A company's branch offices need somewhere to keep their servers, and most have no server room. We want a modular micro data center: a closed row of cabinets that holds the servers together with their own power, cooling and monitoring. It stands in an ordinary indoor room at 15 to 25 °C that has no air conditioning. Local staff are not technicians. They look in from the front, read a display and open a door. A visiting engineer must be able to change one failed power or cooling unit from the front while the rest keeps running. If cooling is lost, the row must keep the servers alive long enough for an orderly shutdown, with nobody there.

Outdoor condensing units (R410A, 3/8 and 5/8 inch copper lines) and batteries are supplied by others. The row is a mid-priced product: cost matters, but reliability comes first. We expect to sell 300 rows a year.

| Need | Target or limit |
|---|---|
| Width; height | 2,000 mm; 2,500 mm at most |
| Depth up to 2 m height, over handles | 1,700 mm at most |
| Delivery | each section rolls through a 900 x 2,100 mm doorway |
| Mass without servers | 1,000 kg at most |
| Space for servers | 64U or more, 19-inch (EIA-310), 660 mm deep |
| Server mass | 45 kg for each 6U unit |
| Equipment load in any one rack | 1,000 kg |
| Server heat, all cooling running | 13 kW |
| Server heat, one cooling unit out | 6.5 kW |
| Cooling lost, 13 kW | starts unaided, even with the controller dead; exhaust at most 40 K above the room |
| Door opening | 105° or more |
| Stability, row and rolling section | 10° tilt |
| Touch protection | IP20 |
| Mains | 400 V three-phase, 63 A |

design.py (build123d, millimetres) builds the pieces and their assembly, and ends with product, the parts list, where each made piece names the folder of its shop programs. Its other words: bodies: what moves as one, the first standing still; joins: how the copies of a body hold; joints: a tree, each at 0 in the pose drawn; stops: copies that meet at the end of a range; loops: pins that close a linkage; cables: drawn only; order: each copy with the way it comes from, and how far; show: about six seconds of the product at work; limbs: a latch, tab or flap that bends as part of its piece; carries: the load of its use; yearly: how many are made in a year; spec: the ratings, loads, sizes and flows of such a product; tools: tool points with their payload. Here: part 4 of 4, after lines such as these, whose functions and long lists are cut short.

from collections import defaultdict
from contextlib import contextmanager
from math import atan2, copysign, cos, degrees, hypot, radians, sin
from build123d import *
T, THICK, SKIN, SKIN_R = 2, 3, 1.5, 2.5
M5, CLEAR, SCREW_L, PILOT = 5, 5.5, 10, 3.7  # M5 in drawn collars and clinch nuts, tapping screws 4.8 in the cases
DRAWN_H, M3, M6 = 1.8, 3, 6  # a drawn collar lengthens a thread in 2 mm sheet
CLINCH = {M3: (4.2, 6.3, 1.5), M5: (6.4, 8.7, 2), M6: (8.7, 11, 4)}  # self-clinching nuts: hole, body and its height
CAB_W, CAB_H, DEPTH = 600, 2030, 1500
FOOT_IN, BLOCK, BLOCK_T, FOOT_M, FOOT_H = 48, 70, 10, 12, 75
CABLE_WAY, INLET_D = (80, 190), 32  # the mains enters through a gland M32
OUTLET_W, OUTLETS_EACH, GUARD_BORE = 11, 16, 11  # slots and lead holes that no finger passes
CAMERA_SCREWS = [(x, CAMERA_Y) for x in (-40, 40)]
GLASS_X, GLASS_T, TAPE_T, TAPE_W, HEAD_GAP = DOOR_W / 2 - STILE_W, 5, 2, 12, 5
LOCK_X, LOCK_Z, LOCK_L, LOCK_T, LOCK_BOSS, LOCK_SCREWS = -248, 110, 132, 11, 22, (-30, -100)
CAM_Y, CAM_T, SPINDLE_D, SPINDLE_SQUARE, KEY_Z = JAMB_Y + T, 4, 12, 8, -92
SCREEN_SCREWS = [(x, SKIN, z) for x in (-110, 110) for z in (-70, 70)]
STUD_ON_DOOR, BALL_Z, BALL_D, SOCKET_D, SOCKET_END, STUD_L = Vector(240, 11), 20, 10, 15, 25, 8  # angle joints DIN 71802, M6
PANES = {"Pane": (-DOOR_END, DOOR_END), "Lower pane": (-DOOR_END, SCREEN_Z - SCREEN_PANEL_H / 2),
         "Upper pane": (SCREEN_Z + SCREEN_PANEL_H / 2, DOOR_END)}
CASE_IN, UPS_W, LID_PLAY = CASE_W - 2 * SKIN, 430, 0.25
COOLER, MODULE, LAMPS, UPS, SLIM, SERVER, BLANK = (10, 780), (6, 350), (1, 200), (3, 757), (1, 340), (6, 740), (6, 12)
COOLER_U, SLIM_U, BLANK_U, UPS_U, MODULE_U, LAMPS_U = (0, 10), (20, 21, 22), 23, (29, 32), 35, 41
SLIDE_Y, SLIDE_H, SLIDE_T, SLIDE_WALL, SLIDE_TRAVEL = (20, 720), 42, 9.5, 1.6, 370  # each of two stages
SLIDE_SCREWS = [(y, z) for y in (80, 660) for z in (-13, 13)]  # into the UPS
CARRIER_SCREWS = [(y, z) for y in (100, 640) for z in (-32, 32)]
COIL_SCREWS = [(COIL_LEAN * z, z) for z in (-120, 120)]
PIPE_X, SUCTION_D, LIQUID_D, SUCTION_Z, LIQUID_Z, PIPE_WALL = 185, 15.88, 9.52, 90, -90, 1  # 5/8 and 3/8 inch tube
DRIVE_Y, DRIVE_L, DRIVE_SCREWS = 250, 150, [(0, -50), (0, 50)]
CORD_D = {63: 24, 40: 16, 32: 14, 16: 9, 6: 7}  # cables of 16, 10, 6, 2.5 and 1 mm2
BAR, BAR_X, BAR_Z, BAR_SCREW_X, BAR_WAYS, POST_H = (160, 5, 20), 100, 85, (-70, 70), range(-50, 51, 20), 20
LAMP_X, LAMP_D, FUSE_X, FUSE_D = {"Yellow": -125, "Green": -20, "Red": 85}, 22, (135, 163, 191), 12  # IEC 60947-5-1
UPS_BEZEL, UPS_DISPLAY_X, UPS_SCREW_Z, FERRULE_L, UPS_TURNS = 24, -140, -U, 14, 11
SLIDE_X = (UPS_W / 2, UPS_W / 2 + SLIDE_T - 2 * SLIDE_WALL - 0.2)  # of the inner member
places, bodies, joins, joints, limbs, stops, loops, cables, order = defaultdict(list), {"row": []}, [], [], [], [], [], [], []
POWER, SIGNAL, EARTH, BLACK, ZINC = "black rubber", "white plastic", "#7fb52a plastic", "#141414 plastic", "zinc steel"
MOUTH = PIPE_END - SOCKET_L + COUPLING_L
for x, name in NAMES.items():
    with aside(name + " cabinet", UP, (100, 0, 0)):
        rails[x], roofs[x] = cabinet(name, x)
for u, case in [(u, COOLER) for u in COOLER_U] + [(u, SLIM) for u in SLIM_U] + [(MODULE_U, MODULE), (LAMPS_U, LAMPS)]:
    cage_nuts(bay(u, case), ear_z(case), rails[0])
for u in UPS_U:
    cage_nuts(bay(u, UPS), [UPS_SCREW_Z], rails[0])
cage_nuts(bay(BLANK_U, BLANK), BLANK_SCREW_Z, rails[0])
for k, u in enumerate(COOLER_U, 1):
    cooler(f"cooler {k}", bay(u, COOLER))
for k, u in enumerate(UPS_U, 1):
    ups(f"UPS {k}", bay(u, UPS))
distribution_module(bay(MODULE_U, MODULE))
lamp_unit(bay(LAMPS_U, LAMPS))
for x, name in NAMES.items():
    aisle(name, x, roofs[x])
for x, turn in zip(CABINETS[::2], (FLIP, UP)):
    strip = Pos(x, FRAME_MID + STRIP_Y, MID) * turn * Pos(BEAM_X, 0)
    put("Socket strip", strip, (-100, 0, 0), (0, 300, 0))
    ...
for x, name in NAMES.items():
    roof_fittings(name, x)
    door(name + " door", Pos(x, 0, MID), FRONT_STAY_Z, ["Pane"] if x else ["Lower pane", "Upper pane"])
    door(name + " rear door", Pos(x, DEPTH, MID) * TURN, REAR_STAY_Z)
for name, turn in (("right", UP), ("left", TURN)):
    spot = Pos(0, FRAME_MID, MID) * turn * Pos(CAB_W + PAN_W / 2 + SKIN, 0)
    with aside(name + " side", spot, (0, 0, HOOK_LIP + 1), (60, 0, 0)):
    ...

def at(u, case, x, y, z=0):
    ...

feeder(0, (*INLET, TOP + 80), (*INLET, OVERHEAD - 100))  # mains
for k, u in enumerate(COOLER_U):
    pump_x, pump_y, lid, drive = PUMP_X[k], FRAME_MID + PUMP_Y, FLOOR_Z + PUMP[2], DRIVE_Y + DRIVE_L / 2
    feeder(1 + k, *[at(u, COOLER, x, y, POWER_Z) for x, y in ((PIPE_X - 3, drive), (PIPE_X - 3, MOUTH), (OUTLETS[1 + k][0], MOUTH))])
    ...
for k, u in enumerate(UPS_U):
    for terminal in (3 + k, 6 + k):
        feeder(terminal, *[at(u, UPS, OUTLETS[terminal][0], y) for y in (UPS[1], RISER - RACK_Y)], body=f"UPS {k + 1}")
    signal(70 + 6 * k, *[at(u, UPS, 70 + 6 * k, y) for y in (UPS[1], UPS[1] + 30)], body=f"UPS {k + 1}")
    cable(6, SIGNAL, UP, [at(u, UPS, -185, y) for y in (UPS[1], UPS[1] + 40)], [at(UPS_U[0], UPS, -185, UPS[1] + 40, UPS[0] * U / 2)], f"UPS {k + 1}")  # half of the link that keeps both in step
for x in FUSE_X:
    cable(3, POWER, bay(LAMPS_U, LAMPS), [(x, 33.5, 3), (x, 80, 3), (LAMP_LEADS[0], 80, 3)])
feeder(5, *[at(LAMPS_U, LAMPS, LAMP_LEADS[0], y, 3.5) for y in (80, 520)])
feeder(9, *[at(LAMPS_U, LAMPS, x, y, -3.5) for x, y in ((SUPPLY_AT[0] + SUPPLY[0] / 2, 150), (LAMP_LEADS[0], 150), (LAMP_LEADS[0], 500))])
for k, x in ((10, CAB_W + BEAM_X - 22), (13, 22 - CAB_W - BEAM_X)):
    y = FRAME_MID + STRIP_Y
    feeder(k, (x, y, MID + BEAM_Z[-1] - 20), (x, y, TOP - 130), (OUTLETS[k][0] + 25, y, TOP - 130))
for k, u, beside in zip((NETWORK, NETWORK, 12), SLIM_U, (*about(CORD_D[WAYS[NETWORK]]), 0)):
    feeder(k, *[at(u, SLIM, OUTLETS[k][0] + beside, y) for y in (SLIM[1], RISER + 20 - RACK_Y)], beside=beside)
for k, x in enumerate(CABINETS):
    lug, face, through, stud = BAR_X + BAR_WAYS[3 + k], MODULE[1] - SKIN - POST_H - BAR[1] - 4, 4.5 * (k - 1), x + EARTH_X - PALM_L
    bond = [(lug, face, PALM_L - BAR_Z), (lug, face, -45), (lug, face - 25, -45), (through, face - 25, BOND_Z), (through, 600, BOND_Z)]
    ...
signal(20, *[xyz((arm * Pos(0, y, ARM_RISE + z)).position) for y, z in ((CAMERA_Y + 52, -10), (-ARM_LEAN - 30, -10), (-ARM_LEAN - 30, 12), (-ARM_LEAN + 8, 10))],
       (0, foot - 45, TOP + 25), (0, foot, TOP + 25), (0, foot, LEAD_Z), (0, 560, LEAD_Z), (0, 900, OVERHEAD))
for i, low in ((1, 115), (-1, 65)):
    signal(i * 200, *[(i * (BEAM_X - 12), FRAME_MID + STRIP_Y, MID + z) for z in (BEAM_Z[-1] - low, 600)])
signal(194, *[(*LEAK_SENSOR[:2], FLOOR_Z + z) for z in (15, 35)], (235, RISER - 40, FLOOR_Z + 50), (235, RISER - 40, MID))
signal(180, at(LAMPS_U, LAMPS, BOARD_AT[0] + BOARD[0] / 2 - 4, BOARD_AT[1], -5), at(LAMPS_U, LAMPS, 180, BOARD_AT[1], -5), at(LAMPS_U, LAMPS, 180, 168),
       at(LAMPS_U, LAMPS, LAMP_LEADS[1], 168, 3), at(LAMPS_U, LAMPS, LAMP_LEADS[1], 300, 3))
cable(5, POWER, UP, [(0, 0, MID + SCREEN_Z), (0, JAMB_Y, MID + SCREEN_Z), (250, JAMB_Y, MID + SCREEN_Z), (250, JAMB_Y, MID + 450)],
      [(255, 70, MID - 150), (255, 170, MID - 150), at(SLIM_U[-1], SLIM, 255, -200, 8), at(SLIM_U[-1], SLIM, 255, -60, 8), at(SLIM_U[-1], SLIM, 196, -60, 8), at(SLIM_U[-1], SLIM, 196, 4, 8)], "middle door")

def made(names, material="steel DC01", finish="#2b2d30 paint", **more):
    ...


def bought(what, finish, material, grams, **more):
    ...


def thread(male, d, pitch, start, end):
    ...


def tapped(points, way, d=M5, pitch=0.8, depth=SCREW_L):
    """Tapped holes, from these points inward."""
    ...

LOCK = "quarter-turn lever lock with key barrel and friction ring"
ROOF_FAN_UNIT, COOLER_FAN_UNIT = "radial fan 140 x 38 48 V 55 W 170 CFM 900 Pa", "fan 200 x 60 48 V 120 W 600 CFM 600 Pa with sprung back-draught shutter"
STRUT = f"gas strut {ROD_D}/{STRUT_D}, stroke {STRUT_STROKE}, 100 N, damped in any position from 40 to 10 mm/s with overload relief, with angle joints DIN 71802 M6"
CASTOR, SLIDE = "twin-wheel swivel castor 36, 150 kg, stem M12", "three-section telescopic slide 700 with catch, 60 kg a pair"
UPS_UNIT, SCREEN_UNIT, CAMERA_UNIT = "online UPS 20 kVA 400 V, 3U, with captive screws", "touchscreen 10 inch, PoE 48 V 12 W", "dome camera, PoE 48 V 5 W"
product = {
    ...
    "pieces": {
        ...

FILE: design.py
        **made("Mounting rail, Support rail, Case rail, Slide carrier, Joining plate, Door stay, Tray clamp, Breaker plate", "galvanised steel DX51D", ZINC),
        **made("Side foam, Sill foam, Head foam, Coil pad", "foam", BLACK), **made("Vent flap, Inlet flap", "rubber EPDM", BLACK),
        **made("Hinge pin", "brass C360", "brass"), **made("Drip tray", "ABS V0", BLACK),

        **made("Suction pipe, Liquid pipe, Busbar", "copper", "copper"), **made("Fan board", "FR4", "green plastic"),
        "Screw": {"bought": "ISO7045 M5x10 serrated", "finish": "blackened steel"},  # the teeth lock it, and earth the sheet through its paint
        "Tapping screw": {"bought": "TAPPING 4.8x13 serrated", "finish": "blackened steel"},
        "Roof fan screw": {"bought": "TAPPING 5.5x13", "finish": "blackened steel"},
        "Fan screw, thread lock": {"bought": "ISO7045 M5x12", "finish": "blackened steel"},
        "Cam screw": bought("serrated flange screw M5x10", ZINC, "steel", 4, threads=thread(True, M5, 0.8, 0, -SCREW_L)),
        "Stay screw": bought("shoulder screw DIN 923 M5x4 with thread lock", ZINC, "steel", 4, threads=thread(True, M5, 0.8, 0, -7)),
        "Rack screw": {"bought": "ISO7045 M6x12", "finish": "blackened steel"},
        "Grommet": bought("rubber grommet 20", BLACK, "rubber EPDM", 2),
        "Tray grommet": bought(f"rubber grommet 20, bore {GUARD_BORE}", BLACK, "rubber EPDM", 2),
        "Board screw": {"bought": "ISO7045 M3x6"},
        "Ring terminal": bought("ring terminal lug M5 with toothed lock washer", ZINC, "copper", 2),
        "Cable lug": bought("tubular cable lug 16 mm2 M5 with toothed lock washer", ZINC, "copper", 8),
        **{f"Cable clip {d}": bought(f"rubber-lined P-clip {d}", ZINC, "steel", round(4 + d / 2)) for d in CORD_D.values()},
        "Cage nut": bought("cage nut M6, spring clip for 9.5 square holes", ZINC, "steel", 5, threads=thread(False, 6, 1, T - 0.2, -6)),
        "Standoff": {"bought": "STANDOFF M3x6"},
        "Foot": bought("levelling foot M12 with hexagon socket", "blackened steel", "steel", 90, threads=thread(True, FOOT_M, 1.75, 6, FOOT_H)),
        "Foot nut": {"bought": "ISO4035 M12"},
        "Castor": bought(CASTOR, ZINC, "steel", 30, threads=thread(True, FOOT_M, 1.75, 0, BLOCK_T)),
        "Castor fork": bought(CASTOR, ZINC, "steel", 110), "Castor wheel": bought(CASTOR, BLACK, "PA6-GF30", 50),
        "Inlet gland": bought("cable gland M32x1.5 for cable 18 to 25", BLACK, "PA6 V0", 45, threads=thread(True, INLET_D, 1.5, 0, -11)),
        "Gland nut": bought("lock nut M32x1.5", BLACK, "PA6", 7, threads=thread(False, INLET_D, 1.5, 0, 7)),
        **{f"Clinch nut M{size}": {"bought": f"CLINCH M{size}"} for size in CLINCH},
        "Brush strip": bought("brush strip on elastic foam tape", "#080808 plastic", "PA6", 40),
        "Roof fan": bought(ROOF_FAN_UNIT, BLACK, "PBT-GF30", 380), "Roof fan rotor": bought(ROOF_FAN_UNIT, BLACK, "PBT-GF30", 200),
        "Cooler fan": bought(COOLER_FAN_UNIT, BLACK, "aluminium A380", 1300),
        "Cooler fan rotor": bought(COOLER_FAN_UNIT, "#303234 plastic", "PA6-GF30", 400), "Shutter blade": bought(COOLER_FAN_UNIT, BLACK, "PC", 18),
        "Fan guard": bought("wire finger guard 200", "chrome", "steel", 110),
        "Lock body": bought(LOCK, "#1a1a1a paint", "zinc", 150, threads=tapped([(0, 0, z) for z in LOCK_SCREWS], (0, -1, 0))),
        "Handle": bought(LOCK, "#1a1a1a paint", "zinc", 110, threads=tapped([(0, CAM_Y + CAM_T - 0.3, 0)], (0, -1, 0))),
        "Key barrel": bought(LOCK, "chrome", "brass", 10),  # the key turns it to lock the handle; that turn is left out
        "Cam": bought("lock cam 34 with square 8", ZINC, "steel", 15),
        "Ball stud": bought(STRUT, "chrome", "steel", 10, threads=thread(True, M6, 1, 0, -STUD_L)),  # with thread lock
        "Strut tube": bought(STRUT, "#141414 paint", "steel", 110), "Strut rod": bought(STRUT, "chrome", "steel", 50),
        "Door seal": bought("self-adhesive soft PU foam seal 8 x 6, 4 kPa", BLACK, "foam", 20),
        "Hinge foam": bought("self-adhesive soft PU foam strip 8 x 30", BLACK, "foam", 12),
        "Bay seal": bought("self-adhesive EPDM foam seal 6 thick, 20 and 10 wide", BLACK, "foam", 50),
        "Panel seal": bought("self-adhesive EPDM foam seal 13.5 x 4.5", BLACK, "foam", 15),
        "Coil foam": bought("closed-cell foam strip 400 x 20 x 30", BLACK, "foam", 10),  # stops air passing over and under the coil; drawn as squeezed
        "Pipe sleeve": bought("closed-cell pipe insulation 16 x 9", BLACK, "foam", 12),  # keeps the suction pipe from sweating
        **{name: bought(f"toughened grey glass 5, {2 * GLASS_X - 4:g} x {high - low - TAPE_T - HEAD_GAP:g}", "clear", "glass", round(4.95 * (high - low)))  # the glass is tinted grey
           for name, (low, high) in PANES.items()},
        **{name + " tape": bought("acrylic foam glazing tape 12 x 2", BLACK, "foam", round(0.02 * (high - low))) for name, (low, high) in PANES.items()},
        "Tray tape": bought("acrylic foam tape 100 x 2", BLACK, "foam", 40),
        "Setting strip": bought("glazing strip 5 x 2", BLACK, "rubber EPDM", 5),
        "Head strip": bought("soft foam glazing strip 5 x 8", BLACK, "foam", 3),  # takes up the glass's tolerance; drawn as squeezed
        "Touchscreen": bought(SCREEN_UNIT, BLACK, "aluminium A380", 650, threads=tapped([(x, 0, z) for x, _, z in SCREEN_SCREWS], (0, -1, 0))),
        "Display": bought(SCREEN_UNIT, "#cfe6f2 plastic", "glass", 100),
        "Camera": bought(CAMERA_UNIT, "white paint", "aluminium A380", 400, threads=tapped([(x, 0, 0) for x, _ in CAMERA_SCREWS], (0, 0, -1))),
        "Camera dome": bought(CAMERA_UNIT, "#30343c plastic", "PC", 40),
        "UPS": bought(UPS_UNIT, "#222325 paint", "steel", 32000, threads=[t for i in (-1, 1) for t in tapped([(i * UPS_W / 2, y, z) for y, z in SLIDE_SCREWS], (-i, 0, 0))]),
        "UPS display": bought(UPS_UNIT, "#00a5c0 plastic", "PC", 20),
        "UPS screw": bought(UPS_UNIT, "blackened steel", "steel", 10, threads=thread(True, 6, 1, -T - UPS_TURNS, -T - UPS_TURNS - 9)),
        "Slide outer": bought(SLIDE, ZINC, "steel", 480, threads=tapped([(SLIDE_X[0] + SLIDE_T, y, z) for y, z in CARRIER_SCREWS], (-1, 0, 0), depth=4)),
        "Slide middle": bought(SLIDE, ZINC, "steel", 480), "Slide inner": bought(SLIDE, ZINC, "steel", 420), "Slide catch": bought(SLIDE, ZINC, "spring steel", 12),
        "Network unit": bought("network unit 1U 230 V 60 W", "#2c2d2f paint", "steel", 4500),
        "Controller": bought("monitoring controller 1U with PoE, 230 V 80 W", "#2c2d2f paint", "steel", 4500),
        "Server": bought("server chassis 6U", "#55585c paint", "steel", 45000, prop=True),
        "Snap-in blank": bought("blanking panel 1U with a spring clip at each end", BLACK, "ABS V0", 60),
        "Socket strip": bought("socket strip 400 V 32 A, 20 C13 and 2 C19 in six banks, each with its 16 A breaker", BLACK, "aluminium", 3500),
        "Coil": bought("finned evaporator coil 11 kW, R410A 42 bar", "aluminium", "copper", 9000,
                       threads=[t for i in (-1, 1) for t in tapped([(i * (CASE_IN / 2 - LID_PLAY), y, z) for y, z in COIL_SCREWS], (-i, 0, 0), depth=SCREW_L - LID_PLAY)]),
        "Expansion valve": bought("electronic expansion valve 12 V 4 W, R410A", "brass", "brass", 200),
        "Suction coupling": bought("self-sealing refrigerant coupling 5/8, crimp end, 48 bar", "brass", "brass", 170),
        "Liquid coupling": bought("self-sealing refrigerant coupling 3/8, crimp end, 48 bar", "brass", "brass", 110),
        "Drain spigot": bought("hose spigot 12", BLACK, "ABS", 2),
        "Condensate pump": bought("condensate pump with tank, float switch and overflow contact 48 V 10 W", "white plastic", "ABS", 450),
        "Drain elbow": bought("hose elbow 12 with dip leg 45", BLACK, "ABS", 7),
        "Cooler drive": bought("cooler controller with supply 230 V to 48 V 600 W", ZINC, "steel", 1500, threads=tapped([(0, y, z) for y, z in DRIVE_SCREWS], (-1, 0, 0))),
        "Filter": bought("washable air filter G3", BLACK, "PP", 250),
        "DIN rail": bought("DIN rail 35 x 7.5", ZINC, "steel", 140),
        **{f"Breaker {amps}A": bought(f"circuit breaker 3-pole 400 V {amps} A with rail clip", "#ececec plastic", "PA6 V0", 350) for amps in CORD_D},
        "Surge protector": bought("surge protector 4-pole 400 V 20 kA with rail clip", "#2a2a2a plastic", "PA6 V0", 400),
        "Mains comb": bought("insulated comb busbar 3-phase 80 A, 18 poles", "grey plastic", "copper", 200),
        "Output comb": bought("insulated comb busbar 3-phase 80 A, 24 poles", "grey plastic", "copper", 270),
        "Terminal block": bought("shrouded feed-through terminal block 400 V 76 A, 35 poles of 16 mm2, neutral and earth poles bridged", "grey plastic", "PA6 V0", 900),
        "Insulator": bought("stand-off insulator 20", "#a02018 plastic", "PBT-GF30 V0", 10, threads=thread(False, M5, 0.8, 0, POST_H)),
        "Earth spacer": bought("brass spacer 20", "brass", "brass", 16, threads=thread(False, M5, 0.8, 0, POST_H)),
        **{colour + " lamp": bought("LED pilot lamp 22 mm 230 V 1 W", colour.lower() + " plastic", "PC V0", 20, threads=thread(True, LAMP_D, 1.5, 0, -45)) for colour in LAMP_X},
        "Lamp nut": bought("ring nut M22x1.5", BLACK, "PA6", 3, threads=thread(False, LAMP_D, 1.5, 0, 8)),
        "Fuse holder": bought("panel fuse holder 5 x 20 with fuse 2 A", BLACK, "bakelite", 8, threads=thread(True, FUSE_D, 1, 0, -35)),
        "Fuse nut": bought("ring nut M12x1", BLACK, "PA6", 1, threads=thread(False, FUSE_D, 1, 0, 4)),
        "Fan supply": bought("enclosed base-cooled supply 230 V to 48 V 500 W, base to 85 C", "aluminium", "aluminium", 900),
        "Smoke detector": bought("smoke and heat detector 24 V", "white plastic", "ABS V0", 120),
        "Temperature sensor": bought("temperature and humidity sensor 12 V", "white plastic", "ABS V0", 40),
        "Leak sensor": bought("self-adhesive water leak sensor 12 V", "white plastic", "ABS V0", 20),
        "Aisle light": bought("self-adhesive LED light bar 12 V 4 W", "white plastic", "PC V0", 60),
    },

    "bodies": bodies, "joins": joins, "joints": joints, "limbs": limbs, "stops": stops, "loops": loops, "cables": cables, "order": order,
    "carries": [{"on": [f"Mounting rail-{k}" for k in range(1, 5)], "newtons": 10000}],
    "show": [{"light": True, "move": {"middle door handle": 90}, "seconds": 0.6},
             {"move": {"middle door": 110}, "seconds": 1.2},
             {"move": {name: angle for word, angle in (("fan", 1080), ("shutter", 90), ("flap", 60), ("vent", 25)) for name in [*bodies, *(limb["name"] for limb in limbs)] if word in name},
              "seconds": 2, "steady": True},
             {"move": {f"UPS 1 screw {k}": UPS_TURNS * 360 for k in (1, 2)}, "seconds": 0.7},
             {"move": {"UPS 1 slides": SLIDE_TRAVEL, "UPS 1": 200}, "seconds": 1.5}],
    "spec": {"size": [3 * CAB_W, None, None], "volts": 400, "watts": 20000, "ip": 20, "rated_kg": 1000,
             "mates": [["Mounting rail-1", "rack 19 posts"], ["UPS-1", "rack 19 3U"], ["Roof fan-1", "fan 140"]], "amps": {"Busbar-1": 63},
             "flows": [{"of": "R410A", "bar": 42, "bore": 3, "in": at(COOLER_U[0], COOLER, PIPE_X, MOUTH - 5, LIQUID_Z), "out": at(COOLER_U[0], COOLER, PIPE_X, MOUTH - 5, SUCTION_Z)}],
             "swap": {"pull": [0, -1, 0], "grip": "UPS-1", "release": "UPS 1 catch 1", "tools": True, "undo": bodies["UPS 1 screw 1"] + bodies["UPS 1 screw 2"]}},
}
